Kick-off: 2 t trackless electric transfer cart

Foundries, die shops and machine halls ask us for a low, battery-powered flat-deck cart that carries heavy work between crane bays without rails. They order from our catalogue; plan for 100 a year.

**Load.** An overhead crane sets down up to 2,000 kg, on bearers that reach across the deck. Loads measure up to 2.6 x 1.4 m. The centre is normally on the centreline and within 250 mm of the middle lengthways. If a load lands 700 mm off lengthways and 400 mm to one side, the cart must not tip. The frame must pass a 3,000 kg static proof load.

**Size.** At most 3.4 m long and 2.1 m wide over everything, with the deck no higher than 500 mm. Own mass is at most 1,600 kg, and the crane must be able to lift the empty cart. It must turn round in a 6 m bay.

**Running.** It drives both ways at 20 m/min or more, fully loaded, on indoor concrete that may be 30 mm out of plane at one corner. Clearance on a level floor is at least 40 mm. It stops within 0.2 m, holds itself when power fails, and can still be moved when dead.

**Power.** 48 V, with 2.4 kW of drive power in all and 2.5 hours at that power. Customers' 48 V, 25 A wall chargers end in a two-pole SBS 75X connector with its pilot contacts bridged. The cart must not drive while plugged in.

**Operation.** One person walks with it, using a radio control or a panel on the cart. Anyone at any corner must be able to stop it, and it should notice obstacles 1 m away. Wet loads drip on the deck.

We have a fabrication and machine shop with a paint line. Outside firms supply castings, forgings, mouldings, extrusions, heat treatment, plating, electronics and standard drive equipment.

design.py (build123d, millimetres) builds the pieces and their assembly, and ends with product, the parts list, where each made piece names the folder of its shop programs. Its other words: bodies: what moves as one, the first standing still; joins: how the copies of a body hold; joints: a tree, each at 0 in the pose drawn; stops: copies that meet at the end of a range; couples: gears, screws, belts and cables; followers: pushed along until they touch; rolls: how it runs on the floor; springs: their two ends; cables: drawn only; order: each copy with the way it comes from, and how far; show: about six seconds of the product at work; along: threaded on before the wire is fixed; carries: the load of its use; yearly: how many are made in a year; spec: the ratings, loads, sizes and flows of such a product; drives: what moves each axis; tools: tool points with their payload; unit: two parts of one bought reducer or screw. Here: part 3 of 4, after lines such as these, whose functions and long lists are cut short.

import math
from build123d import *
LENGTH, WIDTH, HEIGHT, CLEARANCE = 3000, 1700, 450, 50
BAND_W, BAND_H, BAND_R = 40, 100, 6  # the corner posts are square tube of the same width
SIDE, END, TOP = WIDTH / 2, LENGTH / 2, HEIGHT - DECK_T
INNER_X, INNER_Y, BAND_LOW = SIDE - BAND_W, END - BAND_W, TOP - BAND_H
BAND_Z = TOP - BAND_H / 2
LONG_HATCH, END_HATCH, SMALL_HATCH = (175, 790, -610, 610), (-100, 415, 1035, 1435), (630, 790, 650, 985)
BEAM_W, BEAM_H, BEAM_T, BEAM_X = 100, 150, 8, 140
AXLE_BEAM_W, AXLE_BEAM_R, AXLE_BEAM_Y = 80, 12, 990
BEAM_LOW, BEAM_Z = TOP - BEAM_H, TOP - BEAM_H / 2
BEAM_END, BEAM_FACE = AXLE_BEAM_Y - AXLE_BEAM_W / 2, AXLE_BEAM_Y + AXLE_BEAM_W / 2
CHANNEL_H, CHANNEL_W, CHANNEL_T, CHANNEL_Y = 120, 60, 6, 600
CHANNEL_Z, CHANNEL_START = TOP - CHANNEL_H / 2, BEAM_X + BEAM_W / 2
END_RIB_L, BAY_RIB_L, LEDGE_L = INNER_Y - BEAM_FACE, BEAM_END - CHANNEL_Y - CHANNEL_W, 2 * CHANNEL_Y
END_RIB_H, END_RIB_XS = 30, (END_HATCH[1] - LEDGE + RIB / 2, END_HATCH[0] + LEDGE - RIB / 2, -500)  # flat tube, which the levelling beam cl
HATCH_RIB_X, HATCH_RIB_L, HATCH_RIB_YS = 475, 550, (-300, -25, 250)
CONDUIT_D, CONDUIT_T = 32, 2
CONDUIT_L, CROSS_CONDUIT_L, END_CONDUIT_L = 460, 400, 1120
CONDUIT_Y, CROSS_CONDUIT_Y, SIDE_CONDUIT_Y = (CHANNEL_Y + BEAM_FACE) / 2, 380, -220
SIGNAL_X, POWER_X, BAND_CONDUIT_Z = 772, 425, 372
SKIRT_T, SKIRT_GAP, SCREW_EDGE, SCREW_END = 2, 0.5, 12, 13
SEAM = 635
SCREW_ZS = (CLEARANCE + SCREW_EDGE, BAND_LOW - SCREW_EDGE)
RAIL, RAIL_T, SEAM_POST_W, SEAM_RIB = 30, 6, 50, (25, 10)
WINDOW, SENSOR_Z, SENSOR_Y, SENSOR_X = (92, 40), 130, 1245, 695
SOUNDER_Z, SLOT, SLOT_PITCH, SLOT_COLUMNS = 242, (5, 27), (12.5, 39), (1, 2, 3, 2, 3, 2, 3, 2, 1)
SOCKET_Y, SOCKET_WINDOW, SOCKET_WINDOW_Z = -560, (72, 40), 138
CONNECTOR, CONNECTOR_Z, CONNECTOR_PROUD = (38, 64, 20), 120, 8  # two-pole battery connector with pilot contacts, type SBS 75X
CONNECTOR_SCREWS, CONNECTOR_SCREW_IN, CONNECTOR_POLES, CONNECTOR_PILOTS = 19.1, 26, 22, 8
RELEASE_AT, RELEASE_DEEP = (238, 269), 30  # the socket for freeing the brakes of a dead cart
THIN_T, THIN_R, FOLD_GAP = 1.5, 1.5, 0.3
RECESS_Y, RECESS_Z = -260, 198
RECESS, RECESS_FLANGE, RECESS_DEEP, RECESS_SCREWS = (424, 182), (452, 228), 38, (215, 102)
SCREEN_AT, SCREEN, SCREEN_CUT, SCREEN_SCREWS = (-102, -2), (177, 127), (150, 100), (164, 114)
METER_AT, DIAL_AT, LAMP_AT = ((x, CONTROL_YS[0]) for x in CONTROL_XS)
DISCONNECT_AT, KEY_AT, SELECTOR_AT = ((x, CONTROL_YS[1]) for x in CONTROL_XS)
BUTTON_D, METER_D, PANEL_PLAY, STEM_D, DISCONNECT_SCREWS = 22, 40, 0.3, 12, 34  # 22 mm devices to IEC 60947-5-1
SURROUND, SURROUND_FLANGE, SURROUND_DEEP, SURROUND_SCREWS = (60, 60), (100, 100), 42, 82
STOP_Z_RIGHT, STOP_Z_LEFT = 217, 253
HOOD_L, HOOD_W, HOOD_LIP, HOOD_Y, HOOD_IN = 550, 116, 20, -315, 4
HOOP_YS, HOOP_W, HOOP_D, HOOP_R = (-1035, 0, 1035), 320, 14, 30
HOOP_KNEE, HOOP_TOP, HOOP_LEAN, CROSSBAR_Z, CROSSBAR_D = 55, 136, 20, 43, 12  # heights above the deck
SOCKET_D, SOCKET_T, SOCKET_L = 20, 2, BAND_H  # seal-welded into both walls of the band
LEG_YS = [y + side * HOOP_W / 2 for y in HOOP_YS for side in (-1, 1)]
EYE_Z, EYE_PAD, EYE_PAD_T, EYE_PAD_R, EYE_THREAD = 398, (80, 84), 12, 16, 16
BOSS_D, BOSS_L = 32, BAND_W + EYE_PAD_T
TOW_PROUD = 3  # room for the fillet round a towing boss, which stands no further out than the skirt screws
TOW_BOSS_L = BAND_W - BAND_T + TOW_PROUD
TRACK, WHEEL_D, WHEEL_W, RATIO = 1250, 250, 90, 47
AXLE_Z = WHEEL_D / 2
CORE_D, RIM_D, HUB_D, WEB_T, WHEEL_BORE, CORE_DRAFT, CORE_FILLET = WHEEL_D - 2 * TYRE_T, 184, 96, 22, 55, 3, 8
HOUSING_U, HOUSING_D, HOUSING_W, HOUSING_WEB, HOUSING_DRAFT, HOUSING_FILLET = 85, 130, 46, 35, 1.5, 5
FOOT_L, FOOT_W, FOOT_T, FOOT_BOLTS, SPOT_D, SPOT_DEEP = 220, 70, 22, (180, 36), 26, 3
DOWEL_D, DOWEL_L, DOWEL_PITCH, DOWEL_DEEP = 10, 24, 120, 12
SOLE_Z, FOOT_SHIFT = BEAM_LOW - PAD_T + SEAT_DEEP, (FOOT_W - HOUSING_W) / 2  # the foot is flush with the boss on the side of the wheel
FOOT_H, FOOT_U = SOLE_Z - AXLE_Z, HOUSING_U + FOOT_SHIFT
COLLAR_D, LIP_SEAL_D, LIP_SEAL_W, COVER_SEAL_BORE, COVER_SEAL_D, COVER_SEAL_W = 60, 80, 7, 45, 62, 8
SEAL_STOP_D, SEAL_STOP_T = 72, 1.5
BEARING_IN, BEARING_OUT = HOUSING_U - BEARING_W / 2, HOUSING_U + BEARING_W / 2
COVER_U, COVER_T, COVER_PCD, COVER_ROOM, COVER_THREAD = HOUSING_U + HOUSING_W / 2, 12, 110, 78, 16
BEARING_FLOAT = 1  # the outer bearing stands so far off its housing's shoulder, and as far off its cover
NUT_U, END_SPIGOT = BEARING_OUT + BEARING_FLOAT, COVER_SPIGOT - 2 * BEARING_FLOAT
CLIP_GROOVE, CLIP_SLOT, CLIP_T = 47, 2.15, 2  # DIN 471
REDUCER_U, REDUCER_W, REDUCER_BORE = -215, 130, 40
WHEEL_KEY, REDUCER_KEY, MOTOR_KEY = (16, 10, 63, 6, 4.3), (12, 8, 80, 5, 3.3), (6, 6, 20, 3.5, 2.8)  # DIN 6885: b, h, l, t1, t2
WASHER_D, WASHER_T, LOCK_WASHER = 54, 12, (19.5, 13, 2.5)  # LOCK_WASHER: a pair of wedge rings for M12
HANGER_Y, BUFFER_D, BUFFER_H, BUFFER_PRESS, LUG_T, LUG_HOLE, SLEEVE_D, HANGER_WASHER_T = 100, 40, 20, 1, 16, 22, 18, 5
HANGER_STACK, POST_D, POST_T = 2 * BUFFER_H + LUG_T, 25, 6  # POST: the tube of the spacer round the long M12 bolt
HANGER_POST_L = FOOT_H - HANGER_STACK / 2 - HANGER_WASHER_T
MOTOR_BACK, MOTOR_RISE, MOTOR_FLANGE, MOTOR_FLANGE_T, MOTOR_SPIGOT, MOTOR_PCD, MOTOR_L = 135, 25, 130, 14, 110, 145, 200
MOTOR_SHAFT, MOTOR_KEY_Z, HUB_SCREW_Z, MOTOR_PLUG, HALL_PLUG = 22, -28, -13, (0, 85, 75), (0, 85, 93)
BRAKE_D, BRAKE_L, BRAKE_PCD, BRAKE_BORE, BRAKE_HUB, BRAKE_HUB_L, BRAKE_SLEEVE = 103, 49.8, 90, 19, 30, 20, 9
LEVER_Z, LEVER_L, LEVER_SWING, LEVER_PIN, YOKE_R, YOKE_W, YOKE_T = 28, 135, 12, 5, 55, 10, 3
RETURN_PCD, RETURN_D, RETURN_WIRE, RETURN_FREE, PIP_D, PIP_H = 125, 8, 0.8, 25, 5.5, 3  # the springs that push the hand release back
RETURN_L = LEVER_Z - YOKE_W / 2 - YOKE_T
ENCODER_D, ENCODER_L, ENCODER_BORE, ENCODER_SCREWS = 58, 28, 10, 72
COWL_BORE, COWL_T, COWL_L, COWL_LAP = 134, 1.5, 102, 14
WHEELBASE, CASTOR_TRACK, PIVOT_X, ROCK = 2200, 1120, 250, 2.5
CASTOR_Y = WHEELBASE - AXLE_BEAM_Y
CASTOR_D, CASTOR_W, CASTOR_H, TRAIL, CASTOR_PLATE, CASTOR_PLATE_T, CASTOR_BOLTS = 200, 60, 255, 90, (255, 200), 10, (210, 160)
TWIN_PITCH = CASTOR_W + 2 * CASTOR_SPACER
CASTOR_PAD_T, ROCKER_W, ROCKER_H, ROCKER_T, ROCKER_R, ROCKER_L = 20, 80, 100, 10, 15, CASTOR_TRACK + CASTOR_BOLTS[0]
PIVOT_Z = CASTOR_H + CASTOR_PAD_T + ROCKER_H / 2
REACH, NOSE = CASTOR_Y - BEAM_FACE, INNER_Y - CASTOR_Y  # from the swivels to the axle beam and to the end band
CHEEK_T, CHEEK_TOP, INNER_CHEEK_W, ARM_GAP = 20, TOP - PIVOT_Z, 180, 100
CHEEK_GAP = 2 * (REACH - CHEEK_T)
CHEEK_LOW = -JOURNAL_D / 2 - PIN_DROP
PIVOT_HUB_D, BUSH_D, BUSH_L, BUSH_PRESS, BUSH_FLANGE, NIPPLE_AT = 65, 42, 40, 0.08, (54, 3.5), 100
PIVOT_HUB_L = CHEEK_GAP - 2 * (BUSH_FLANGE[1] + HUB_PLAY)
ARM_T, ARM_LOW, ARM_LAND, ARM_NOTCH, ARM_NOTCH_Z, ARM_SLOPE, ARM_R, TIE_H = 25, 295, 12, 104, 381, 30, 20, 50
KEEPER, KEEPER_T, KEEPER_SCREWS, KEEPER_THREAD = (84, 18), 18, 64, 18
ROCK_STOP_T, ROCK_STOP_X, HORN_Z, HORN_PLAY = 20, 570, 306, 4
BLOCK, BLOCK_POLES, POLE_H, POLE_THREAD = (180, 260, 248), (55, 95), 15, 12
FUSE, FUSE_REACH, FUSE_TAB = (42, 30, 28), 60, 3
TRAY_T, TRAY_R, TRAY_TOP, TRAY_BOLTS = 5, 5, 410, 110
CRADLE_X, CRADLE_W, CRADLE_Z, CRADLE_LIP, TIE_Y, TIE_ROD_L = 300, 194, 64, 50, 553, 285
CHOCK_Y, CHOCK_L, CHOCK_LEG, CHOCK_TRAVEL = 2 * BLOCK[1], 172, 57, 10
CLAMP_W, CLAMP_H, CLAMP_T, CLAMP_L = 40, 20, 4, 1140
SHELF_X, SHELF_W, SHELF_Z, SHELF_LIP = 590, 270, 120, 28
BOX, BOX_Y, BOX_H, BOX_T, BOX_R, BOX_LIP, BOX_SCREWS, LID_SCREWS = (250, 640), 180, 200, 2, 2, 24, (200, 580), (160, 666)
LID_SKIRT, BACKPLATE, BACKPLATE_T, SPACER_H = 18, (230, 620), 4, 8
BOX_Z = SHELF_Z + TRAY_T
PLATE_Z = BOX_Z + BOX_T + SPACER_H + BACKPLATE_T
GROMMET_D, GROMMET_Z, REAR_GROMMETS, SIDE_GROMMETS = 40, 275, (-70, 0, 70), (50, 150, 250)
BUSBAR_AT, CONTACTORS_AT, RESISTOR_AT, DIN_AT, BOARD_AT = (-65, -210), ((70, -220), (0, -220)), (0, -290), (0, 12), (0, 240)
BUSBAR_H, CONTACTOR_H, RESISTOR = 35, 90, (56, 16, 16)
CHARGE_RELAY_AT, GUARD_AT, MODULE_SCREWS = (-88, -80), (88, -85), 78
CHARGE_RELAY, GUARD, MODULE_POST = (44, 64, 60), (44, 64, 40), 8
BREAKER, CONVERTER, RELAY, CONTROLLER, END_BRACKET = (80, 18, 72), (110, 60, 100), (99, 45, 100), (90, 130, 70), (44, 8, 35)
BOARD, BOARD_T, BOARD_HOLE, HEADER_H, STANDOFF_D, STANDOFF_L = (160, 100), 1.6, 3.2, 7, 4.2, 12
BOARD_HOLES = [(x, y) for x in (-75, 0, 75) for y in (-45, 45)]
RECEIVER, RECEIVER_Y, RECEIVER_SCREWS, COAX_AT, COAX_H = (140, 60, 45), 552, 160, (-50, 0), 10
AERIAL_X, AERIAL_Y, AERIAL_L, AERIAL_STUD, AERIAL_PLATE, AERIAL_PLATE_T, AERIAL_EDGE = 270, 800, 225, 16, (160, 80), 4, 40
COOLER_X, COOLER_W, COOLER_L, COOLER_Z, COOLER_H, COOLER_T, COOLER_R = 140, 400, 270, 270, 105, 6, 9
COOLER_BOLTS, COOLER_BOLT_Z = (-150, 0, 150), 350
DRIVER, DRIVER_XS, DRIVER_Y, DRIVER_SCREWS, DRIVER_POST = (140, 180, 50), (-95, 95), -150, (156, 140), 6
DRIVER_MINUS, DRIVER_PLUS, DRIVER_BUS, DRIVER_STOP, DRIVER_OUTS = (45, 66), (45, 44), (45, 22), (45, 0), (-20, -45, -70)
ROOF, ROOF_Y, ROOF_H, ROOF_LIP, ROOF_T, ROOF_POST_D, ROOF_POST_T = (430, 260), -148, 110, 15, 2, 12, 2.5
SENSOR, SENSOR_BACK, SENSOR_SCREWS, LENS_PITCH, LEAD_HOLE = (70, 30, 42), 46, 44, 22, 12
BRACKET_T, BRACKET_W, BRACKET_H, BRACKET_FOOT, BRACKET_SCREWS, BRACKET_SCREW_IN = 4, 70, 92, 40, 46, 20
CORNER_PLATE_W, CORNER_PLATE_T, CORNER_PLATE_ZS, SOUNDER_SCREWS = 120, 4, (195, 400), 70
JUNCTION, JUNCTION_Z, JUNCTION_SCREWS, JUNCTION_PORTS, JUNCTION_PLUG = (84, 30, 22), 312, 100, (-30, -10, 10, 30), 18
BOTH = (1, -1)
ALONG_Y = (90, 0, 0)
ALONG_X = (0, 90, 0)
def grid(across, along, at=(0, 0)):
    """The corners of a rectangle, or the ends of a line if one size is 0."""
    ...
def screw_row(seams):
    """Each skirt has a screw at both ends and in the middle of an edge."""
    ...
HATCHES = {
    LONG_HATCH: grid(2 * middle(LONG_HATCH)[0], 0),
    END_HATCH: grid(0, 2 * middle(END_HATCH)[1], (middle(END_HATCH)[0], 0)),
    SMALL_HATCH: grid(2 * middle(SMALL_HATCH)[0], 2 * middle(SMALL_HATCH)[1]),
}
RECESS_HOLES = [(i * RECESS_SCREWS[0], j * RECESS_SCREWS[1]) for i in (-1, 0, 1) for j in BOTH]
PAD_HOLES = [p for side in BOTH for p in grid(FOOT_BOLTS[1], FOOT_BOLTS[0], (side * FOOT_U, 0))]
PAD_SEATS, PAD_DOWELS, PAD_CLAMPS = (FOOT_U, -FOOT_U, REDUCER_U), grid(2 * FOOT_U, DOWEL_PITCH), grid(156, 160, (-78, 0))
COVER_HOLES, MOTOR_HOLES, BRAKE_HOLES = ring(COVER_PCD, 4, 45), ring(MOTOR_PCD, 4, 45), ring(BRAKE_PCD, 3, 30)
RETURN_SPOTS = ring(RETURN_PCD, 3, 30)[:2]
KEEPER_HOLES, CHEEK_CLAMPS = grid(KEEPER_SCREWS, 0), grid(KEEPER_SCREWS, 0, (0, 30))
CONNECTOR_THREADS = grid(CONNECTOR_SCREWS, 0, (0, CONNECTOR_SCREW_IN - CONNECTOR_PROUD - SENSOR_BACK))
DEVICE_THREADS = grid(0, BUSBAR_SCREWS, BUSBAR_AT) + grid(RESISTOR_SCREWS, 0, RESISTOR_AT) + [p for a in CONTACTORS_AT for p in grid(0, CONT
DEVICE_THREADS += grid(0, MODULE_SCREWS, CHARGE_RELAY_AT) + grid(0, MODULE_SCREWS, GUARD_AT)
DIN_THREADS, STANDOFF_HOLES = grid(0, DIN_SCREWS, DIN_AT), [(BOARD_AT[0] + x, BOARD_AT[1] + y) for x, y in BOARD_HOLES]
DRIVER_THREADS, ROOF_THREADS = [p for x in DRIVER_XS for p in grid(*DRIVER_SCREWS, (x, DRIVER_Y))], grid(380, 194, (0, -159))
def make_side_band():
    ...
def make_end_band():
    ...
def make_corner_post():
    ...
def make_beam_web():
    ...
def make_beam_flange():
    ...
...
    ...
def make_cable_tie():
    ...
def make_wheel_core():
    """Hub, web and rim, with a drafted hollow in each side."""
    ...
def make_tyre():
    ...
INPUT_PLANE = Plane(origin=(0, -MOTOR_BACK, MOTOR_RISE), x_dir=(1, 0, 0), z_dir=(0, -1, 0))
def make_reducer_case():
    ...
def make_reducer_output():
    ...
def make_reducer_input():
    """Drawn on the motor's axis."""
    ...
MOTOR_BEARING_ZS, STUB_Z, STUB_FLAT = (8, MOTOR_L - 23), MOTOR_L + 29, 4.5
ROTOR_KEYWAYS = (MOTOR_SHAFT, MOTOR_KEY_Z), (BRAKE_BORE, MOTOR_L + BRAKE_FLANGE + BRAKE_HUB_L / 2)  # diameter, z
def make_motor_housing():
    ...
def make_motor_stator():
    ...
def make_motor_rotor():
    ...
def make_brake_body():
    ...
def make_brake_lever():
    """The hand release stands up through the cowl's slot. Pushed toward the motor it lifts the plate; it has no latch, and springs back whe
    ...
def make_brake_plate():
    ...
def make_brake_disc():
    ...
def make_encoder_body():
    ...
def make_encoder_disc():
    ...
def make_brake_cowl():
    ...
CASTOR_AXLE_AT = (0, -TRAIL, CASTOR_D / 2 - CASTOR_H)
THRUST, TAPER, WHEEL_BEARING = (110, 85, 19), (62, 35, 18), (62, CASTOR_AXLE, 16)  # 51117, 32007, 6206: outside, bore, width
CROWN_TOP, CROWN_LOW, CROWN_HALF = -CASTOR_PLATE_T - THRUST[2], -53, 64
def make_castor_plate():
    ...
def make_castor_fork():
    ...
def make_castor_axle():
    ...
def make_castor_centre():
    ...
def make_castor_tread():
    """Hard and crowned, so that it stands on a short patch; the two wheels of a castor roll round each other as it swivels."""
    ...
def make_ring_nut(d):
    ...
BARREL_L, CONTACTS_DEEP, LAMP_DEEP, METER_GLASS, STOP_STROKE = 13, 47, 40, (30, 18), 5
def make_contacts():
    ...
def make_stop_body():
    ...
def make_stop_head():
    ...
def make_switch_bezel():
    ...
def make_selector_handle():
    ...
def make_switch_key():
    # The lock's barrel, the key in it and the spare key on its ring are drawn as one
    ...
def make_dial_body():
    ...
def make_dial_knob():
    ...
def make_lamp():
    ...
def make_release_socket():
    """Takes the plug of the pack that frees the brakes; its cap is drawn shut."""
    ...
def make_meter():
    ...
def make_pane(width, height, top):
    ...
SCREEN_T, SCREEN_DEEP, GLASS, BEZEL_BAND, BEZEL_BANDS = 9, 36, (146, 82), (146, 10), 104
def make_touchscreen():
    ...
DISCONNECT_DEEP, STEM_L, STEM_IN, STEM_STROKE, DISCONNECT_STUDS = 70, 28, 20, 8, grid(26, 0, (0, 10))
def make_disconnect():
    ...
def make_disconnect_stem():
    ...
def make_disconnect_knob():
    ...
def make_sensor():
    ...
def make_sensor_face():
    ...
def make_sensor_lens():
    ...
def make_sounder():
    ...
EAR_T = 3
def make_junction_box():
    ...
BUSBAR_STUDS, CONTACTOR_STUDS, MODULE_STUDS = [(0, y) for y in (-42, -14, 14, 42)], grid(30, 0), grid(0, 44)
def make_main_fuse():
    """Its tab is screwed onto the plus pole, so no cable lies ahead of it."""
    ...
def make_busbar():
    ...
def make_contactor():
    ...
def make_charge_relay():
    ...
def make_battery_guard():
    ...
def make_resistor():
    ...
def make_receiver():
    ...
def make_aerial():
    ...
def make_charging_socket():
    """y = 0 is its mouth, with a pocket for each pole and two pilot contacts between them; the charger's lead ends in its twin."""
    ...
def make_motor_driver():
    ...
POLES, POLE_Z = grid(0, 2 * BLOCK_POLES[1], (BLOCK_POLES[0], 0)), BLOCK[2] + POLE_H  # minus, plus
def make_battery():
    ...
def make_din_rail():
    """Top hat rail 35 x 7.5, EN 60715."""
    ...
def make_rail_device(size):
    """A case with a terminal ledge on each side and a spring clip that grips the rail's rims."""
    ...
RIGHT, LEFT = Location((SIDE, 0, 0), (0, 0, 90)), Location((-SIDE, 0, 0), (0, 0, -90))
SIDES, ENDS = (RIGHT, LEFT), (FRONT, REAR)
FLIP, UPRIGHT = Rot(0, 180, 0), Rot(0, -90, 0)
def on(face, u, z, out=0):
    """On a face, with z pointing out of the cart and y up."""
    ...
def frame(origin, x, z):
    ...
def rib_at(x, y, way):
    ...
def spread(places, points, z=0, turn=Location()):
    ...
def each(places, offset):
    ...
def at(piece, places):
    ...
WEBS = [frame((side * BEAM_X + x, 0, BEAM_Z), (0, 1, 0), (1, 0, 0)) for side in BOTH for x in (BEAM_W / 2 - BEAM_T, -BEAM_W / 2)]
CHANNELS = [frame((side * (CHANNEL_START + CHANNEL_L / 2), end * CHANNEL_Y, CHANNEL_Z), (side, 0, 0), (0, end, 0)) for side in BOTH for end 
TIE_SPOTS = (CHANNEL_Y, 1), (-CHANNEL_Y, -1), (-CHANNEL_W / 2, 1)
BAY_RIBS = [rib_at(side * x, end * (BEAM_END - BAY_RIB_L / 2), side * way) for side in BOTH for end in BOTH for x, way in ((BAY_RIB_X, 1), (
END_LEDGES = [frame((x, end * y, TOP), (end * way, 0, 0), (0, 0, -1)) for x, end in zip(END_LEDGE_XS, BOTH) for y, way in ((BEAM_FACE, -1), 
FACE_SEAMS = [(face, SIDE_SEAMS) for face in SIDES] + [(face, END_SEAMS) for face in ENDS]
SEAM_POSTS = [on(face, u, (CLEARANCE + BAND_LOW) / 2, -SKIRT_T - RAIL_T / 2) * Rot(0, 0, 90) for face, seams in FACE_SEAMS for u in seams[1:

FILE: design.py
CONDUITS = [Location(p, (0, 0, 90)) for p in ((SIGNAL_X, CONDUIT_Y, CHANNEL_Z), (SIGNAL_X, -CONDUIT_Y, CHANNEL_Z), (POWER_X, -CONDUIT_Y, CHANNEL_Z),
                                              (INNER_X - CONDUIT_D / 2, SIDE_CONDUIT_Y, BAND_CONDUIT_Z))]
CROSS_CONDUITS, END_CONDUITS = [Pos(0, end * CROSS_CONDUIT_Y, CHANNEL_Z) for end in BOTH], each(ENDS, Pos(0, BAND_W + CONDUIT_D / 2, BAND_CONDUIT_Z))
CONDUIT_ENDS = [place * Location((end * length / 2, 0, 0), (0, end * 90, 0))
                for places, length in ((CONDUITS, CONDUIT_L), (CROSS_CONDUITS, CROSS_CONDUIT_L), (END_CONDUITS, END_CONDUIT_L))
                for place in places for end in BOTH]
EYES = [on(face, side * SEAM, EYE_Z) for face in SIDES for side in BOTH]
HOOPS = [face * Pos(u, BAND_W / 2, HEIGHT) for face in SIDES for u in HOOP_YS]
STOP_FACES = [on(face, side * SENSOR_Y, z) for face, z in ((RIGHT, STOP_Z_RIGHT), (LEFT, STOP_Z_LEFT)) for side in BOTH]
STOPS = each(STOP_FACES, Pos(0, 0, 2 * THIN_T - SURROUND_DEEP))
RELEASE = on(RIGHT, *RELEASE_AT)
RECESS_FACE = on(RIGHT, RECESS_Y, RECESS_Z)
PANEL = RECESS_FACE * Pos(0, 0, 2 * THIN_T - RECESS_DEEP)
SCREEN_PLACE, METER, DIAL, LAMP = spread([PANEL], (SCREEN_AT, METER_AT, DIAL_AT, LAMP_AT))
DISCONNECT, KEY_SWITCH, SELECTOR = spread([PANEL], (DISCONNECT_AT, KEY_AT, SELECTOR_AT))
BRACKET_SPOTS = [(face, side * u) for faces, u in ((SIDES, SENSOR_Y), (ENDS, SENSOR_X)) for face in faces for side in BOTH]
BRACKETS = [face * Pos(u, SENSOR_BACK, CLEARANCE + RAIL_T) for face, u in BRACKET_SPOTS]
SENSORS = [on(face, u, SENSOR_Z, -SENSOR_BACK) for face, u in BRACKET_SPOTS]
SOCKET_BRACKET, SOCKET = RIGHT * Pos(SOCKET_Y, SENSOR_BACK, CLEARANCE + RAIL_T), RIGHT * Pos(SOCKET_Y, -CONNECTOR_PROUD, CONNECTOR_Z)
CORNER_SPOTS = [(face, side * SENSOR_X) for face in ENDS for side in BOTH]
JUNCTIONS = [on(face, u, JUNCTION_Z, -BAND_W - CORNER_PLATE_T) * FLIP for face, u in CORNER_SPOTS]
SOUNDERS = [on(face, -SENSOR_X, SOUNDER_Z, -BAND_W) for face in ENDS]

AXLES = [frame((side * TRACK / 2, -AXLE_BEAM_Y, AXLE_Z), (0, 0, 1), (side, 0, 0)) for side in BOTH]
INBOARD = Rot(180, 0, 0)
HOUSINGS = [axle * turn * Pos(0, 0, HOUSING_U) for axle in AXLES for turn in (Location(), INBOARD)]  # outer, inner, outer, inner
COVERS = each(HOUSINGS, Pos(0, 0, HOUSING_W / 2))
BEARINGS = [housing * Pos(0, 0, shift) for housing, shift in zip(HOUSINGS, (BEARING_FLOAT, 0) * 2)]
PADS = [Location((side * TRACK / 2, -AXLE_BEAM_Y, SOLE_Z), (0, 0, 90 - 90 * side)) for side in BOTH]
REDUCERS = [Pos(side * (TRACK / 2 + REDUCER_U), -AXLE_BEAM_Y, AXLE_Z) for side in BOTH]
HANGERS = each(REDUCERS, Pos(0, HANGER_Y, -HANGER_STACK / 2))
HANGER_BOLTS = each(HANGERS, FLIP * Pos(0, 0, HANGER_WASHER_T))
MOTORS = each(REDUCERS, INPUT_PLANE.location)
BRAKES = each(MOTORS, Pos(0, 0, MOTOR_L))
RETURN_SPRINGS = spread(BRAKES, RETURN_SPOTS, YOKE_T)
ENCODERS, COWLS = each(BRAKES, Pos(0, 0, BRAKE_L)), each(BRAKES, Pos(0, 0, -COWL_LAP))
MOTOR_KEYS = [motor * frame((0, d / 2 - MOTOR_KEY[3], z), (0, 0, 1), (0, 1, 0)) for motor in MOTORS for d, z in ROTOR_KEYWAYS]
COWL_SCREWS = [cowl * Location((side * (COWL_BORE / 2 + COWL_T), 0, COWL_LAP / 2), (0, side * 90, 0)) for cowl in COWLS for side in BOTH]
AXLE_ENDS = each(AXLES, Pos(0, 0, REDUCER_U - REDUCER_W / 2) * INBOARD)
HOUSING_BOLTS, AXLE_BOLTS = spread(PADS, PAD_HOLES, SPOT_DEEP - FOOT_T, FLIP), each(AXLE_ENDS, Pos(0, 0, WASHER_T))
ON_WASHER = Pos(0, 0, LOCK_WASHER[2])

PIVOTS = [frame((side * PIVOT_X, CASTOR_Y, PIVOT_Z), (-1, 0, 0), (0, 1, 0)) for side in BOTH]
ARMS = [frame((side * (PIVOT_X + way * (ARM_GAP + ARM_T) / 2) - ARM_T / 2, CASTOR_Y, 0), (0, 1, 0), (1, 0, 0)) for side in BOTH for way in BOTH]
KEEPERS = [Pos(side * PIVOT_X, CASTOR_Y + end * (CHEEK_GAP + CHEEK_T) / 2, PIVOT_Z + CHEEK_LOW) * FLIP for side in BOTH for end in BOTH]
CASTORS = [Pos(side * CASTOR_TRACK / 2, CASTOR_Y, CASTOR_H) for side in BOTH]
PLATE_BOLTS = spread(CASTORS, grid(*CASTOR_BOLTS), -CASTOR_PLATE_T, FLIP)
CASTOR_AXLES = each(CASTORS, Location(CASTOR_AXLE_AT, ALONG_X))
CASTOR_WHEELS = [axle * Pos(0, 0, side * way * TWIN_PITCH / 2) for axle, side in zip(CASTOR_AXLES, BOTH) for way in BOTH]  # outer, inner, outer, inner
CASTOR_BEARINGS = [wheel * turn * Pos(0, 0, -CASTOR_W / 2) for wheel in CASTOR_WHEELS for turn in (Location(), FLIP)]

CRADLES = [Location((side * CRADLE_X, 0, CRADLE_Z), (0, 0, 90 - 90 * side)) for side in BOTH]
BATTERIES = spread(CRADLES, [(0, (k - 1.5) * BLOCK[1]) for k in range(4)], TRAY_T)
CHOCKS = [cradle * Location((0, end * CHOCK_Y, TRAY_T), (0, 0, 90 - 90 * end)) for cradle in CRADLES for end in BOTH]
FUSE_PLACE, SHELF = BATTERIES[0] * Pos(*POLES[1], POLE_Z), Pos(SHELF_X, 0, SHELF_Z)
TRAY_BOLT_PLACES = [frame((x + dx, end * CHANNEL_Y, CHANNEL_Z), (1, 0, 0), (0, -end, 0))
                    for end in BOTH for x in (CRADLE_X, -CRADLE_X, SHELF_X) for dx, _ in grid(TRAY_BOLTS, 0)]
CONTROL_BOX, PLATE = Pos(SHELF_X, BOX_Y, BOX_Z), Pos(SHELF_X, BOX_Y, PLATE_Z)
BUSBAR, RESISTOR_PLACE, DIN, *CONTACTORS = spread([PLATE], (BUSBAR_AT, RESISTOR_AT, DIN_AT, *CONTACTORS_AT))
CHARGE_RELAY_PLACE, GUARD_PLACE = spread([PLATE], (CHARGE_RELAY_AT, GUARD_AT))
RAIL_SIZES = END_BRACKET, BREAKER, BREAKER, CONVERTER, BREAKER, BREAKER, RELAY, CONTROLLER, END_BRACKET
RAIL_WIDTHS = [size[1] for size in RAIL_SIZES]
ON_RAIL = [DIN * Pos(0, sum(RAIL_WIDTHS[:k]) + width / 2 - sum(RAIL_WIDTHS) / 2) for k, width in enumerate(RAIL_WIDTHS)]
BOARD_PLACE = PLATE * Pos(*BOARD_AT, STANDOFF_L - BACKPLATE_T)
GROMMETS = [CONTROL_BOX * Location((x, -BOX[1] / 2, GROMMET_Z - BOX_Z), ALONG_Y) for x in REAR_GROMMETS]
GROMMETS += [CONTROL_BOX * Location((BOX[0] / 2, y, GROMMET_Z - BOX_Z), ALONG_X) for y in SIDE_GROMMETS]
RECEIVER_PLACE, AERIAL = SHELF * Pos(0, RECEIVER_Y, TRAY_T), Pos(AERIAL_X, AERIAL_Y, BEAM_LOW - AERIAL_PLATE_T)
COOLER = Pos(COOLER_X, -BEAM_FACE, COOLER_Z)
DRIVERS = [COOLER * Pos(x, DRIVER_Y, COOLER_T) for x in DRIVER_XS[::-1]]  # right, left

if __name__ == "__main__":
    assembly = Compound(children=[
        Pos(0, 0, TOP) * make_deck(),  # Deck-1
        *at(make_side_band(), each(SIDES, Pos(0, BAND_W / 2, BAND_Z))),  # Side band

        *at(make_end_band(), each(ENDS, Pos(0, BAND_W / 2, BAND_Z))),  # End band
        *at(make_corner_post(), spread([Location()], grid(WIDTH - BAND_W, LENGTH - BAND_W), (TOP + CLEARANCE) / 2, UPRIGHT)),  # Corner post
        *at(make_beam_web(), WEBS),  # Beam web
        *at(make_beam_flange(), [Location((side * BEAM_X, 0, z), (0, 0, 90)) for side in BOTH for z in (BEAM_LOW, TOP - BEAM_T)]),  # Beam flange
        Pos(0, AXLE_BEAM_Y, BEAM_Z) * make_front_axle_beam(),  # Front axle beam-1
        Pos(0, -AXLE_BEAM_Y, BEAM_Z) * make_rear_axle_beam(),  # Rear axle beam-1
        *at(make_cross_channel(), CHANNELS),  # Cross channel
        *at(make_centre_tie(), [frame((0, y, CHANNEL_Z), (1, 0, 0), (0, end, 0)) for y, end in TIE_SPOTS]),  # Centre tie
        *at(make_end_rib(), [Location((x, end * (BEAM_FACE + END_RIB_L / 2), TOP - END_RIB_H / 2), (0, 0, 90)) for end in BOTH for x in END_RIB_XS]),  # End rib
        *at(make_bay_rib(), BAY_RIBS),  # Bay rib
        *at(make_hatch_ledge(), [rib_at(side * INNER_X, 0, -side) for side in BOTH]),  # Hatch ledge
        *at(make_end_ledge(), END_LEDGES),  # End ledge
        *at(make_conduit(), CONDUITS),  # Conduit
        *at(make_cross_conduit(), CROSS_CONDUITS),  # Cross conduit
        *at(make_end_conduit(), END_CONDUITS),  # End conduit
        *at(make_conduit_bush(), CONDUIT_ENDS),  # Conduit bush
        *at(make_upper_side_rail(), each(SIDES, Pos(0, SKIRT_T, BAND_LOW) * FLIP)),  # Upper side rail
        *at(make_upper_end_rail(), each(ENDS, Pos(0, SKIRT_T, BAND_LOW) * FLIP)),  # Upper end rail
        *at(make_lower_side_rail(), each(SIDES, Pos(0, SKIRT_T, CLEARANCE))),  # Lower side rail
        *at(make_lower_end_rail(), each(ENDS, Pos(0, SKIRT_T, CLEARANCE))),  # Lower end rail
        *at(make_seam_post(), SEAM_POSTS),  # Seam post
        *at(make_seam_rib(), each(SEAM_POSTS, Pos(0, 0, -(RAIL_T + SEAM_RIB[0]) / 2))),  # Seam rib
        *at(make_corner_plate(), [on(face, u, 0, -BAND_W - CORNER_PLATE_T) for face, u in CORNER_SPOTS]),  # Corner plate
        RIGHT * Pos(HOOD_Y, HOOD_IN, BAND_LOW - RAIL - SKIRT_T) * make_panel_hood(),  # Panel hood-1
        AERIAL * make_aerial_plate(),  # Aerial plate-1
        *at(make_eye_pad(), EYES),  # Eye pad
        *at(make_eye_boss(), each(EYES, Pos(0, 0, EYE_PAD_T - BOSS_L / 2) * UPRIGHT)),  # Eye boss
        *at(make_towing_boss(), [on(face, 0, EYE_Z, TOW_PROUD - TOW_BOSS_L / 2) * UPRIGHT for face in ENDS]),  # Towing boss
        *at(make_eye_bolt(), each(EYES, Pos(0, 0, EYE_PAD_T))),  # Lifting eye
        *at(make_hoop_socket(), [face * Pos(u, BAND_W / 2, TOP - SOCKET_L / 2) * UPRIGHT for face in SIDES for u in LEG_YS]),  # Hoop socket
        *at(make_hoop(), HOOPS),  # Hoop
        *at(make_crossbar(), each(HOOPS, Pos(0, 0, CROSSBAR_Z))),  # Crossbar
        *at(make_long_hatch(), spread([Location()], HATCHES[LONG_HATCH], TOP)),  # Long hatch
        *at(make_hatch_rib(), [frame((side * HATCH_RIB_X, y, TOP), (-1, 0, 0), (0, 0, -1)) for side in BOTH for y in HATCH_RIB_YS]),  # Hatch rib
        *at(make_end_hatch(), spread([Location()], HATCHES[END_HATCH], TOP)),  # End hatch
        frame((*HATCHES[END_HATCH][1], TOP), (1, 0, 0), (0, 0, -1)) * make_end_hatch_rib(),  # End hatch rib-1
        *at(make_small_hatch(), spread([Location()], HATCHES[SMALL_HATCH], TOP)),  # Small hatch

        *at(make_right_corner_skirt(), [on(RIGHT, (SEAM + INNER_Y) / 2, 0, -SKIRT_T), on(RIGHT, -(SEAM + INNER_Y) / 2, 0) * FLIP]),  # Right corner skirt
        *at(make_left_corner_skirt(), [on(LEFT, (SEAM + INNER_Y) / 2, 0, -SKIRT_T), on(LEFT, -(SEAM + INNER_Y) / 2, 0) * FLIP]),  # Left corner skirt
        *at(make_left_middle_skirt(), [on(LEFT, side * SEAM / 2, 0, -SKIRT_T) for side in BOTH]),  # Left middle skirt
        on(RIGHT, SEAM / 2, 0, -SKIRT_T) * make_right_middle_skirt(),  # Right middle skirt-1
        on(RIGHT, -SEAM / 2, 0, -SKIRT_T) * make_panel_skirt(),  # Panel skirt-1
        *at(make_end_skirt(), [on(face, INNER_X / 2, 0, -SKIRT_T) for face in ENDS]),  # End skirt
        *at(make_slotted_skirt(), [on(face, -INNER_X / 2, 0, -SKIRT_T) for face in ENDS]),  # Slotted skirt
        *at(make_button_screw(6, 8), [on(face, u, z) for face, seams in FACE_SEAMS for u in screw_row(seams) for z in SCREW_ZS]),  # Skirt screw
        *at(make_stop_surround(), each(STOPS, Pos(0, 0, -THIN_T))),  # Stop surround
        *at(make_clinch_nut(5), spread(STOP_FACES, grid(SURROUND_SCREWS, SURROUND_SCREWS), -SKIRT_T, FLIP)),  # Surround nut
        *at(make_button_screw(5, 6), spread(STOP_FACES, grid(SURROUND_SCREWS, SURROUND_SCREWS), THIN_T)),  # Surround screw
        *at(make_stop_body(), STOPS),  # Stop button body
        *at(make_stop_head(), STOPS),  # Stop button head
        *at(make_ring_nut(BUTTON_D), STOPS),  # Stop button nut
        *at(make_contacts(), STOPS),  # Stop button contacts
        PANEL * Pos(0, 0, -THIN_T) * make_control_recess(),  # Control recess-1
        *at(make_clinch_nut(6), spread([RECESS_FACE], RECESS_HOLES, -SKIRT_T, FLIP)),  # Recess nut
        *at(make_button_screw(6, 8), spread([RECESS_FACE], RECESS_HOLES, THIN_T)),  # Recess screw
        SCREEN_PLACE * make_touchscreen(),  # Touchscreen-1
        SCREEN_PLACE * make_pane(*GLASS, SCREEN_T - 2),  # Touchscreen glass-1
        *at(make_pan_screw(4, 8), spread([SCREEN_PLACE], grid(*SCREEN_SCREWS), -THIN_T, FLIP)),  # Touchscreen screw
        METER * make_meter(),  # Battery meter-1
        METER * make_pane(*METER_GLASS, 5),  # Battery meter display-1
        METER * make_ring_nut(METER_D),  # Battery meter nut-1
        DIAL * make_dial_body(),  # Speed dial body-1
        DIAL * make_dial_knob(),  # Speed dial knob-1
        DIAL * make_ring_nut(BUTTON_D),  # Speed dial nut-1
        LAMP * make_lamp(),  # Power lamp-1
        LAMP * make_ring_nut(BUTTON_D),  # Power lamp nut-1
        RELEASE * make_release_socket(),  # Release socket-1
        RELEASE * Pos(0, 0, THIN_T - SKIRT_T) * make_ring_nut(BUTTON_D),  # Release socket nut-1
        DISCONNECT * make_disconnect(),  # Battery disconnect-1
        DISCONNECT * make_disconnect_stem(),  # Battery disconnect stem-1
        DISCONNECT * make_disconnect_knob(),  # Battery disconnect knob-1
        *at(make_pan_screw(4, 10), spread([DISCONNECT], grid(0, DISCONNECT_SCREWS))),  # Disconnect screw
        KEY_SWITCH * make_switch_bezel(),  # Key switch body-1
        KEY_SWITCH * make_switch_key(),  # Key switch lock-1
        KEY_SWITCH * make_ring_nut(BUTTON_D),  # Key switch nut-1
        KEY_SWITCH * make_contacts(),  # Key switch contacts-1
        SELECTOR * make_switch_bezel(),  # Selector body-1
        SELECTOR * make_selector_handle(),  # Selector handle-1
        SELECTOR * make_ring_nut(BUTTON_D),  # Selector nut-1
        SELECTOR * make_contacts(),  # Selector contacts-1
        *at(make_sensor_bracket(), BRACKETS),  # Sensor bracket
        SOCKET_BRACKET * make_socket_bracket(),  # Socket bracket-1
        *at(make_button_screw(5, 10), spread([*BRACKETS, SOCKET_BRACKET], grid(BRACKET_SCREWS, 0, (0, BRACKET_SCREW_IN - SENSOR_BACK)), BRACKET_T)),  # Bracket screw
        *at(make_sensor(), SENSORS),  # Obstacle sensor
        *at(make_sensor_face(), SENSORS),  # Obstacle sensor face
        *at(make_sensor_lens(), spread(SENSORS, grid(LENS_PITCH, 0), SENSOR[2] - 2)),  # Obstacle sensor lens
        SOCKET * make_charging_socket(),  # Charging socket-1
        *at(make_pan_screw(3, 25), spread([SOCKET_BRACKET], CONNECTOR_THREADS, SEAT_RISE + CONNECTOR[2])),  # Socket screw
        *at(make_pan_screw(4, 12), spread(SENSORS, grid(SENSOR_SCREWS, 0), -BRACKET_T, FLIP)),  # Sensor screw
        *at(make_sounder(), SOUNDERS),  # Sounder
        *at(make_pan_screw(4, 12), spread(SOUNDERS, grid(SOUNDER_SCREWS, 0), -CORNER_PLATE_T, FLIP)),  # Sounder screw
        *at(make_junction_box(), JUNCTIONS),  # Junction box
        *at(make_pan_screw(4, 8), spread(JUNCTIONS, grid(JUNCTION_SCREWS, 0), EAR_T)),  # Junction screw

        *at(make_wheel_pad(), PADS),  # Wheel pad
        *at(make_axle(), AXLES),  # Axle
        *at(make_wheel_core(), AXLES),  # Wheel core
        *at(make_tyre(), AXLES),  # Tyre
        *at(make_key(WHEEL_KEY), each(AXLES, frame((WHEEL_BORE / 2 - WHEEL_KEY[3], 0, 0), (0, 0, 1), (1, 0, 0)))),  # Wheel key
        *at(make_wheel_spacer(), each(AXLES, Pos(0, 0, WHEEL_W / 2))),  # Wheel spacer
        *at(make_bearing_housing(), HOUSINGS),  # Bearing housing
        *at(make_shaft_seal(COLLAR_D, LIP_SEAL_D, LIP_SEAL_W), each(HOUSINGS, Pos(0, 0, SEAL_STOP_T - HOUSING_W / 2))),  # Housing seal
        *at(make_bearing_outer(), BEARINGS),  # Axle bearing outer ring
        *at(make_bearing_inner(), BEARINGS),  # Axle bearing inner ring
        *at(make_axle_nut(), each(AXLES, Pos(0, 0, NUT_U))),  # Axle nut
        *at(make_circlip(), each(AXLES, Pos(0, 0, -BEARING_OUT - CLIP_T))),  # Axle circlip
        *at(make_end_cover(), COVERS[::2]),  # End cover
        *at(make_seal_cover(), COVERS[1::2]),  # Seal cover
        *at(make_shaft_seal(COVER_SEAL_BORE, COVER_SEAL_D, COVER_SEAL_W), each(COVERS[1::2], Pos(0, 0, COVER_T - 2) * FLIP)),  # Cover seal
        *at(make_cap_screw(6, 25), spread(COVERS, COVER_HOLES, COVER_T)),  # Cover screw
        *at(make_dowel(), spread(PADS, PAD_DOWELS, -DOWEL_DEEP)),  # Housing dowel
        *at(make_sleeve(*LOCK_WASHER), HOUSING_BOLTS + AXLE_BOLTS + PLATE_BOLTS + HANGER_BOLTS),  # Lock washer
        *at(make_hex_bolt(12, 40), each(HOUSING_BOLTS, ON_WASHER)),  # Housing bolt
        *at(make_key(REDUCER_KEY), each(AXLES, frame((REDUCER_BORE / 2 - REDUCER_KEY[3], 0, REDUCER_U), (0, 0, 1), (1, 0, 0)))),  # Reducer key
        *at(make_reducer_case(), REDUCERS),  # Reducer case
        *at(make_reducer_output(), REDUCERS),  # Reducer output
        *at(make_reducer_input(), MOTORS),  # Reducer input
        *at(make_set_screw(), each(MOTORS, Location((0, -MOTOR_SHAFT / 2 - 6, HUB_SCREW_Z), ALONG_Y))),  # Hub screw
        *at(make_axle_washer(), AXLE_ENDS),  # Axle washer
        *at(make_hex_bolt(12, 30), each(AXLE_BOLTS, ON_WASHER)),  # Axle bolt
        *at(make_sleeve(BUFFER_D, SLEEVE_D, BUFFER_H + BUFFER_PRESS), [hanger * Pos(0, 0, z - BUFFER_PRESS / 2) for hanger in HANGERS for z in (BUFFER_H + LUG_T, 0)]),  # Hanger buffer
        *at(make_sleeve(SLEEVE_D, 12.5, HANGER_STACK), HANGERS),  # Hanger sleeve
        *at(make_hanger_washer(), [hanger * Pos(0, 0, z) for hanger in HANGERS for z in (HANGER_STACK, -HANGER_WASHER_T)]),  # Hanger washer
        *at(make_hanger_post(), each(REDUCERS, Pos(0, HANGER_Y, FOOT_H - HANGER_POST_L / 2) * UPRIGHT)),  # Hanger post
        *at(make_hex_bolt(12, 200), each(HANGER_BOLTS, ON_WASHER)),  # Hanger bolt
        *at(make_motor_housing(), MOTORS),  # Motor housing
        *at(make_motor_stator(), MOTORS),  # Motor stator
        *at(make_motor_rotor(), MOTORS),  # Motor rotor
        *at(make_sleeve(52, 25, 15), [motor * Pos(0, 0, z) for motor in MOTORS for z in MOTOR_BEARING_ZS]),  # Motor bearing
        *at(make_key(MOTOR_KEY), MOTOR_KEYS),  # Motor key
        *at(make_cap_screw(8, 30), spread(MOTORS, MOTOR_HOLES, MOTOR_FLANGE_T)),  # Motor screw
        *at(make_brake_body(), BRAKES),  # Brake body
        *at(make_brake_plate(), BRAKES),  # Brake plate
        *at(make_brake_disc(), BRAKES),  # Brake disc
        *at(make_brake_lever(), BRAKES),  # Brake lever
        *at(make_sleeve(RETURN_D, RETURN_D - 2 * RETURN_WIRE, RETURN_L), RETURN_SPRINGS),  # Brake spring
        *at(make_cap_screw(5, 60), spread(BRAKES, BRAKE_HOLES, BRAKE_L)),  # Brake screw
        *at(make_encoder_body(), ENCODERS),  # Encoder body
        *at(make_encoder_disc(), ENCODERS),  # Encoder disc
        *at(make_pan_screw(3, 6), spread(ENCODERS, grid(ENCODER_SCREWS, 0), 1)),  # Encoder screw
        *at(make_brake_cowl(), COWLS),  # Brake cowl
        *at(make_pan_screw(4, 8), COWL_SCREWS),  # Cowl screw

        *at(make_inner_cheek(), each(PIVOTS, Pos(0, 0, -REACH))),  # Inner cheek
        *at(make_pivot_cheek(), each(PIVOTS, Pos(0, 0, CHEEK_GAP / 2))),  # Pivot cheek
        *at(make_pivot_arm(), ARMS),  # Pivot arm
        *at(make_stop_block(), [frame((x, CASTOR_Y, 0), (0, 1, 0), (1, 0, 0)) for x in (ROCK_STOP_X - ROCK_STOP_T, -ROCK_STOP_X)]),  # Stop block
        Pos(0, CASTOR_Y, PIVOT_Z) * make_levelling_beam(),  # Levelling beam-1
        *at(make_beam_cap(), [frame((side * ROCKER_L / 2, CASTOR_Y, PIVOT_Z), (0, side, 0), (side, 0, 0)) for side in BOTH]),  # Beam cap
        *at(make_pivot_hub(), each(PIVOTS, Pos(0, 0, -PIVOT_HUB_L / 2))),  # Pivot hub
        *at(make_pivot_bush(), [pivot * turn * Pos(0, 0, PIVOT_HUB_L / 2) for pivot in PIVOTS for turn in (Location(), FLIP)]),  # Pivot bush
        *at(make_pivot_pin(), PIVOTS),  # Pivot pin
        *at(make_grease_nipple(), each(PIVOTS, Location((0, -NIPPLE_SEAT, NIPPLE_AT), ALONG_Y))),  # Grease nipple
        *at(make_keeper_plate(), KEEPERS),  # Keeper plate
        *at(make_cap_screw(6, 30), spread(KEEPERS, KEEPER_HOLES, KEEPER_T)),  # Keeper bolt
        *at(make_castor_pad(), CASTORS),  # Castor pad
        *at(make_castor_plate(), CASTORS),  # Castor plate
        *at(make_sleeve(*THRUST), each(CASTORS, Pos(0, 0, CROWN_TOP))),  # Castor thrust bearing
        *at(make_sleeve(*TAPER), each(CASTORS, Pos(0, 0, CROWN_LOW))),  # Castor taper bearing
        *at(make_castor_fork(), CASTORS),  # Castor fork
        *at(make_castor_axle(), CASTOR_AXLES),  # Castor axle
        *at(make_sleeve(*WHEEL_BEARING), CASTOR_BEARINGS),  # Castor wheel bearing
        *at(make_castor_centre(), CASTOR_WHEELS),  # Castor wheel centre
        *at(make_castor_tread(), CASTOR_WHEELS),  # Castor tread
        *at(make_hex_bolt(12, 30), each(PLATE_BOLTS, ON_WASHER)),  # Castor bolt

        *at(make_battery_cradle(), CRADLES),  # Battery cradle
        SHELF * make_equipment_shelf(),  # Equipment shelf-1
        *at(make_hex_bolt(10, 25), each(TRAY_BOLT_PLACES, Pos(0, 0, TRAY_T))),  # Tray bolt
        *at(make_lock_nut(), each(TRAY_BOLT_PLACES, Pos(0, 0, -CHANNEL_T) * FLIP)),  # Tray nut
        *at(make_battery(), BATTERIES),  # Battery
        FUSE_PLACE * make_main_fuse(),  # Main fuse-1
        FUSE_PLACE * Pos(0, 0, FUSE_TAB) * make_hex_bolt(8, 12),  # Pole screw-1
        *at(make_battery_clamp(), each(CRADLES, Location((0, 0, TRAY_T + BLOCK[2]), (0, 0, 90)))),  # Battery clamp
        *at(make_battery_chock(), CHOCKS),  # Battery chock
        *at(make_tie_rod(), spread(CRADLES, grid(0, 2 * TIE_Y), TIE_ROD_L - 13)),  # Tie rod
        *at(make_nut(10, 8.4), spread(CRADLES, grid(0, 2 * TIE_Y), 2 * TRAY_T)),  # Chock nut
        *at(make_lock_nut(), spread(CRADLES, grid(0, 2 * TIE_Y), 0, FLIP)),  # Cradle nut
        *at(make_lock_nut(), spread(CRADLES, grid(0, 2 * TIE_Y), TRAY_T + BLOCK[2] + CLAMP_T)),  # Tie nut
        CONTROL_BOX * make_control_box(),  # Control box-1
        *at(make_grommet(), GROMMETS),  # Grommet
        *at(make_cable_tie(), each(GROMMETS, Pos(0, 0, 3))),  # Cable tie
        *at(make_clinch_nut(5), spread([CONTROL_BOX], grid(*LID_SCREWS), BOX_H - BOX_T, FLIP)),  # Lid nut
        CONTROL_BOX * Pos(0, 0, BOX_H + BOX_T) * FLIP * make_box_lid(),  # Box lid-1
        *at(make_button_screw(5, 6), spread([CONTROL_BOX], grid(*LID_SCREWS), BOX_H + BOX_T)),  # Lid screw
        *at(make_sleeve(10, 5.3, SPACER_H), spread([CONTROL_BOX], grid(*BOX_SCREWS), BOX_T)),  # Backplate spacer

        PLATE * Pos(0, 0, -BACKPLATE_T) * make_backplate(),  # Backplate-1
        *at(make_cap_screw(5, 20), spread([PLATE], grid(*BOX_SCREWS))),  # Backplate screw
        BUSBAR * make_busbar(),  # Negative busbar-1
        *at(make_contactor(), CONTACTORS),  # Main contactor
        RESISTOR_PLACE * make_resistor(),  # Precharge resistor-1
        CHARGE_RELAY_PLACE * make_charge_relay(),  # Charge relay-1
        GUARD_PLACE * make_battery_guard(),  # Battery guard-1
        *at(make_pan_screw(4, 8), spread([PLATE], DEVICE_THREADS, EAR_T)),  # Device screw
        DIN * make_din_rail(),  # Mounting rail-1
        *at(make_pan_screw(4, 5), spread([PLATE], DIN_THREADS, 1)),  # Rail screw
        *at(make_rail_device(END_BRACKET), ON_RAIL[::8]),  # End bracket
        ON_RAIL[1] * make_rail_device(BREAKER),  # Charge breaker-1
        ON_RAIL[2] * make_rail_device(BREAKER),  # Control breaker-1
        ON_RAIL[3] * make_rail_device(CONVERTER),  # Converter-1
        ON_RAIL[4] * make_rail_device(BREAKER),  # Precharge timer-1
        ON_RAIL[5] * make_rail_device(BREAKER),  # Brake relay-1
        ON_RAIL[6] * make_rail_device(RELAY),  # Safety relay-1
        ON_RAIL[7] * make_rail_device(CONTROLLER),  # Controller-1
        *at(make_sleeve(STANDOFF_D, 3, STANDOFF_L), spread([PLATE], STANDOFF_HOLES, -BACKPLATE_T)),  # Board standoff
        BOARD_PLACE * make_interface_board(),  # Interface board-1
        *at(make_pan_screw(3, 6), spread([BOARD_PLACE], BOARD_HOLES, BOARD_T)),  # Board screw
        RECEIVER_PLACE * make_receiver(),  # Radio receiver-1
        *at(make_pan_screw(4, 8), spread([RECEIVER_PLACE], grid(RECEIVER_SCREWS, 0), EAR_T)),  # Receiver screw
        AERIAL * make_aerial(),  # Aerial-1
        AERIAL * Pos(0, 0, AERIAL_PLATE_T) * make_nut(12, 6),  # Aerial nut-1
        COOLER * make_cooling_plate(),  # Cooling plate-1
        *at(make_hex_bolt(8, 16), [COOLER * Location((x, -COOLER_T, COOLER_BOLT_Z - COOLER_Z), ALONG_Y) for x in COOLER_BOLTS]),  # Cooling plate bolt
        *at(make_motor_driver(), DRIVERS),  # Motor driver
        *at(make_pan_screw(4, 10), spread(DRIVERS, grid(*DRIVER_SCREWS), EAR_T)),  # Driver screw
        *at(make_roof_post(), spread([COOLER], ROOF_THREADS, COOLER_T + ROOF_H / 2, UPRIGHT)),  # Roof post
        COOLER * Pos(0, ROOF_Y, COOLER_T + ROOF_H + ROOF_T) * FLIP * make_driver_roof(),  # Driver roof-1
        *at(make_cap_screw(6, 120), spread([COOLER], ROOF_THREADS, COOLER_T + ROOF_H + ROOF_T)),  # Roof screw
    ])

# ======== Wiring
# 48 V rail: eight 6 V 180 Ah blocks in series, 60 A running and 120 A peak, on 25 mm2 cable: 125 A fuse on the plus pole, disconnect,
#   two 200 A contactors in series, right driver, left driver; back over the busbar to the minus pole.
# Precharge: the safety relay closes the first contactor and starts the timer, and only the timer's contact feeds the second one's coil.
#   In that second the 10 ohm resistor across it charges the drivers' 10 mF, with 4.8 A at most and for ten time constants.
# Charging: a 48 V 25 A charger on the wall plugs into the socket, so there is no mains on the cart. Its current goes on 6 mm2 over the
#   charge relay to a 32 A breaker, and on 25 mm2 to the main fuse, ahead of the disconnect: the cart charges when it is switched off.
#   A bridge in the charger's plug joins the socket's pilot contacts, which lie between the relay's coil and minus. Without a plug the
#   socket's plus is dead. With one, whether current flows or not, two of the relay's mirror contacts open the stop chain and the third
#   tells the controller. The breaker's auxiliary contact lies in the chain too, as the coil is fed through that breaker.
# 24 V rail: converter, 10 A, behind the disconnect, a 10 A breaker and the battery guard. The key's fourth contact switches the guard,
#   which also cuts a flat battery off; with the key off it takes 1 mA and nothing else is fed. The battery meter reads the 48 V at the
#   converter's input. The converter feeds the safety relay's contacts (3 A) and the interface board (3 A fuse), and from there the
#   controller, safety relay, receiver, touchscreen, lamp, sensors and sounders.
# Motors: each on the three-phase output of its driver (30 A rated, 60 A peak), 3 x 10 mm2. Its Hall sensors, which give the rotor's
#   place at standstill, and its encoder are each on a 5 V input of that driver.
# Brakes: both in parallel, 24 V 2.1 A, from the converter over the safety relay and then the brake relay, which the controller works.
#   Their hand releases act only while they are held. On a dead cart a 24 V pack in the release socket feeds them behind the brake
#   relay, for as long as the button on the pack is held.
# Drivers: speed commands from the controller over the CAN cable, and safe torque off from the safety relay over a cable of its own;
#   both run on from the right driver to the left.
# Sensors, stop buttons and sounders: over their corner's junction box and its trunk to the interface board. The board passes the
#   sensors to the controller's inputs, switches the sounders, and chains the four stop buttons and the key switch to the safety relay.
# Stop: when the chain opens, the safety relay's four contacts cut the brakes, the drivers' torque, the first contactor and the timer,
#   which drops the second at once; its fifth tells the controller. It resets only while both contactors' mirror contacts are closed, by
#   the key's start position or the receiver's start contact. The receiver's stop contacts lie in the chain; the selector bridges these,
#   and only these, for driving from the panel.
# The operator carries the radio's hand transmitter, which is no part of the cart.
# A cable of several cores is drawn as one, and ends at its device without lugs or plug
BEND = 3.4  # radius of a cable's bends, in diameters
POWER_D, MOTOR_CABLE_D, TRUNK_D, LEAD_D, WIRE_D = 10, 12, 8, 6, 4
RED, BLACK, GREY, ORANGE = (f"{colour} rubber" for colour in ("red", "black", "grey", "orange"))
BOX_WALL, POST_Z = BOX_Y - BOX[1] / 2, DRIVER[2] + DRIVER_POST


def tip(place, x=0, y=0, z=0):
    return tuple((place * Pos(x, y, z)).position)


def level(point, z):
    return point[0], point[1], z


def cable(d, finish, *corners):
    """A cable along straight runs, with a round bend at each corner."""
    points = [Vector(c) for c in corners]
    ways = [(b - a).normalized() for a, b in zip(points, points[1:])]
    through = [(points[0], ways[0])]
    for corner, a, b in zip(points[1:], ways, ways[1:]):
        lead = BEND * d * math.tan(math.radians(a.get_angle(b)) / 2)
        through += [(corner - a * lead, a), (corner + b * lead, b)]
    through.append((points[-1], ways[-1]))
    kept = [p for p, q in zip(through, through[1:]) if (q[0] - p[0]).length > 1] + through[-1:]
    return {"d": d, "finish": finish, "through": [["frame", [round(v, 2) for v in p], [round(v, 4) for v in way]] for p, way in kept]}


def arch(d, finish, start, z, end, *between):
    """Up from one terminal, along at height z, and down to the other."""
    return cable(d, finish, start, level(start, z), *[level(p, z) for p in between], level(end, z), end)


def terminals(place, size):
    """Gives the terminals of a device on the rail, by their side and their place along it."""
    return lambda side, y=0: tip(place, side * 0.4 * size[0], y, size[2] - 12)


def stud(contactor, k, dx=0, dy=0):
    return tip(CONTACTORS[contactor], CONTACTOR_STUDS[k][0] + dx, dy, CONTACTOR_H)


def module_terminals(place, size):
    """Gives a module's inlet stud, its outlet stud, and its small terminals by their place in the lid."""
    outlet, inlet = (tip(place, *p, size[2] + MODULE_POST) for p in MODULE_STUDS)
    return inlet, outlet, lambda x, y=0: tip(place, x, y, size[2])


charge_breaker, breaker, converter, timer, brake_relay, relay, controller = map(terminals, ON_RAIL[1:-1], RAIL_SIZES[1:-1])
charge_in, charge_out, charge_relay = module_terminals(CHARGE_RELAY_PLACE, CHARGE_RELAY)
guard_in, guard_out, guard = module_terminals(GUARD_PLACE, GUARD)
BAR = [tip(BUSBAR, *p, BUSBAR_H) for p in BUSBAR_STUDS]


def to_drives(dx, dz, y):
    """From inside the control box through its middle grommet and the conduit to y; five cables lie side by side, each dx and dz off the middle."""
    shift = 0.35 * dz - 0.45 * dx
    return [(SHELF_X + dx, BOX_WALL + 22, GROMMET_Z + dz), (SHELF_X + dx, shift - 400, GROMMET_Z + dz),
            (POWER_X + dx, shift - 540, CHANNEL_Z + dz), (POWER_X + dx, y, CHANNEL_Z + dz)]


def drive_cables():
    right, left = DRIVERS
    low, high = tip(right, z=POST_Z)[2] + 26, CHANNEL_Z - 8
    brakes = [tip(brake, dx, BRAKE_D / 2, BRAKE_L - 6) for brake, dx in ((BRAKES[0], 3.5), (BRAKES[0], -3.5), (BRAKES[1], 0))]
    runs = [arch(LEAD_D, BLACK, brakes[1], COOLER_Z, brakes[2]),
            cable(LEAD_D, BLACK, brake_relay(1, 4), level(brake_relay(1, 4), GROMMET_Z + 4), (SHELF_X + 6.5, 100, GROMMET_Z + 4),
                  *to_drives(6.5, 4, brakes[0][1] + 80), level(brakes[0], CHANNEL_Z + 4), brakes[0])]
    for d, finish, start, between, (dx, dz), (x, y) in (
            (POWER_D, BLACK, BAR[1], [], (-5.2, -6), DRIVER_MINUS), (POWER_D, RED, stud(1, 0), [], (5.2, -6), DRIVER_PLUS),
            (LEAD_D, GREY, controller(-1, -20), [(SHELF_X - 6.5, 0), (controller(-1)[0] - 25, 60), (controller(-1)[0] - 25, 230)][::-1], (-6.5, 4), DRIVER_BUS),
            (LEAD_D, RED, relay(-1, 0), [(SHELF_X, 150)], (0, 8), DRIVER_STOP)):
        end = tip(right, x, y, POST_Z)
        runs += [cable(d, finish, start, *[level(p, GROMMET_Z + dz) for p in (start, *between)], *to_drives(dx, dz, end[1]), level(end, low + 12), end),
                 arch(d, finish, tip(right, -x, y, POST_Z), low + 12, tip(left, x, y, POST_Z))]
    for driver, motor, encoder, side in zip(DRIVERS, MOTORS, ENCODERS, BOTH):
        phases, hall, lines = (tip(driver, 0, y, POST_Z) for y in DRIVER_OUTS)
        disc = tip(encoder, 0, ENCODER_D / 2, ENCODER_L / 2)
        runs += [arch(MOTOR_CABLE_D, ORANGE, phases, high, tip(motor, *MOTOR_PLUG)), arch(LEAD_D, GREY, hall, low, tip(motor, *HALL_PLUG)),
                 arch(LEAD_D, GREY, lines, low, disc, (disc[0] - side * 50, lines[1]))]
    return runs


def power_cables():
    minus, plus = ([tip(block, *pole, POLE_Z) for block in BATTERIES] for pole in POLES)
    switch_out, switch_in = (tip(DISCONNECT, *p, -DISCONNECT_DEEP) for p in DISCONNECT_STUDS)
    socket_plus, socket_minus = (tip(SOCKET, x, CONNECTOR[1], CONNECTOR[2] / 2) for x, _ in grid(CONNECTOR_POLES, 0))
    pilots = tip(SOCKET, 0, CONNECTOR[1], CONNECTOR[2] / 2)
    (fuse, tap), (a, _, b) = (tip(FUSE_PLACE, FUSE_REACH, y, FUSE[2] / 2) for y in (-6, 6)), (SHELF_X + x for x in REAR_GROMMETS)
    low, high, over, top, run = GROMMET_Z - 7, GROMMET_Z + 8, plus[0][2] + 36, GROMMET_Z - 25, GROMMET_Z - 67
    cross, mouth, inside = -CROSS_CONDUIT_Y, CROSS_CONDUIT_L / 2 + 50, BOX_WALL + 22
    return [
        *[arch(POWER_D, BLACK, minus[k], over, plus[k + 1]) for k in (0, 1, 2, 4, 5, 6)],
        arch(POWER_D, BLACK, minus[3], CHANNEL_Z, plus[4], (mouth, -cross), (-mouth, -cross)),
        cable(POWER_D, BLACK, minus[7], level(minus[7], CHANNEL_Z), (-mouth, cross, CHANNEL_Z),
              (a, cross, CHANNEL_Z), (a, cross, high), (a, inside, high), level(BAR[2], high), BAR[2]),
        cable(POWER_D, RED, fuse, (fuse[0] + 36, *fuse[1:]), (fuse[0] + 36, fuse[1], switch_in[2] + 20), (b + 30, *switch_in[1:]), switch_in),
        cable(POWER_D, RED, switch_out, (b, *switch_out[1:]), (b, switch_out[1], low), (b, inside, low), level(stud(0, 0), low), stud(0, 0)),
        arch(POWER_D, RED, stud(0, 1), low - 2, stud(1, 1)),
        *[arch(WIRE_D, RED, stud(1, k, side * 9), top - 5, tip(RESISTOR_PLACE, side * 22, 0, RESISTOR[2])) for k, side in enumerate(BOTH)],
        cable(POWER_D, RED, tap, (tap[0] + 36, *tap[1:]), (tap[0] + 36, tap[1], top - 15), (b - 40, cross + 50, top - 15), (b, cross + 110, high),
              (b, inside, high), level(charge_breaker(1), high), charge_breaker(1)),
        *[cable(d, finish, start, (b + 110, *start[1:]), (b + 40, start[1], run + dx), (a + dx, start[1], run + dx), (a + dx, cross + 100, run + dx),
                (a + dx, cross + 180, z), (a + dx, inside, z), level(end, z), end)
          for d, finish, start, dx, z, end in ((LEAD_D, BLACK, socket_minus, 8, low, BAR[0]), (LEAD_D, RED, socket_plus, -8, low, charge_out),
                                               (WIRE_D, GREY, pilots, 0, low - 6, charge_relay(-14, -8)))],
    ]


def plug(spot, dx=0):
    return tip(BOARD_PLACE, spot[0] + dx, spot[1], BOARD_T + HEADER_H)
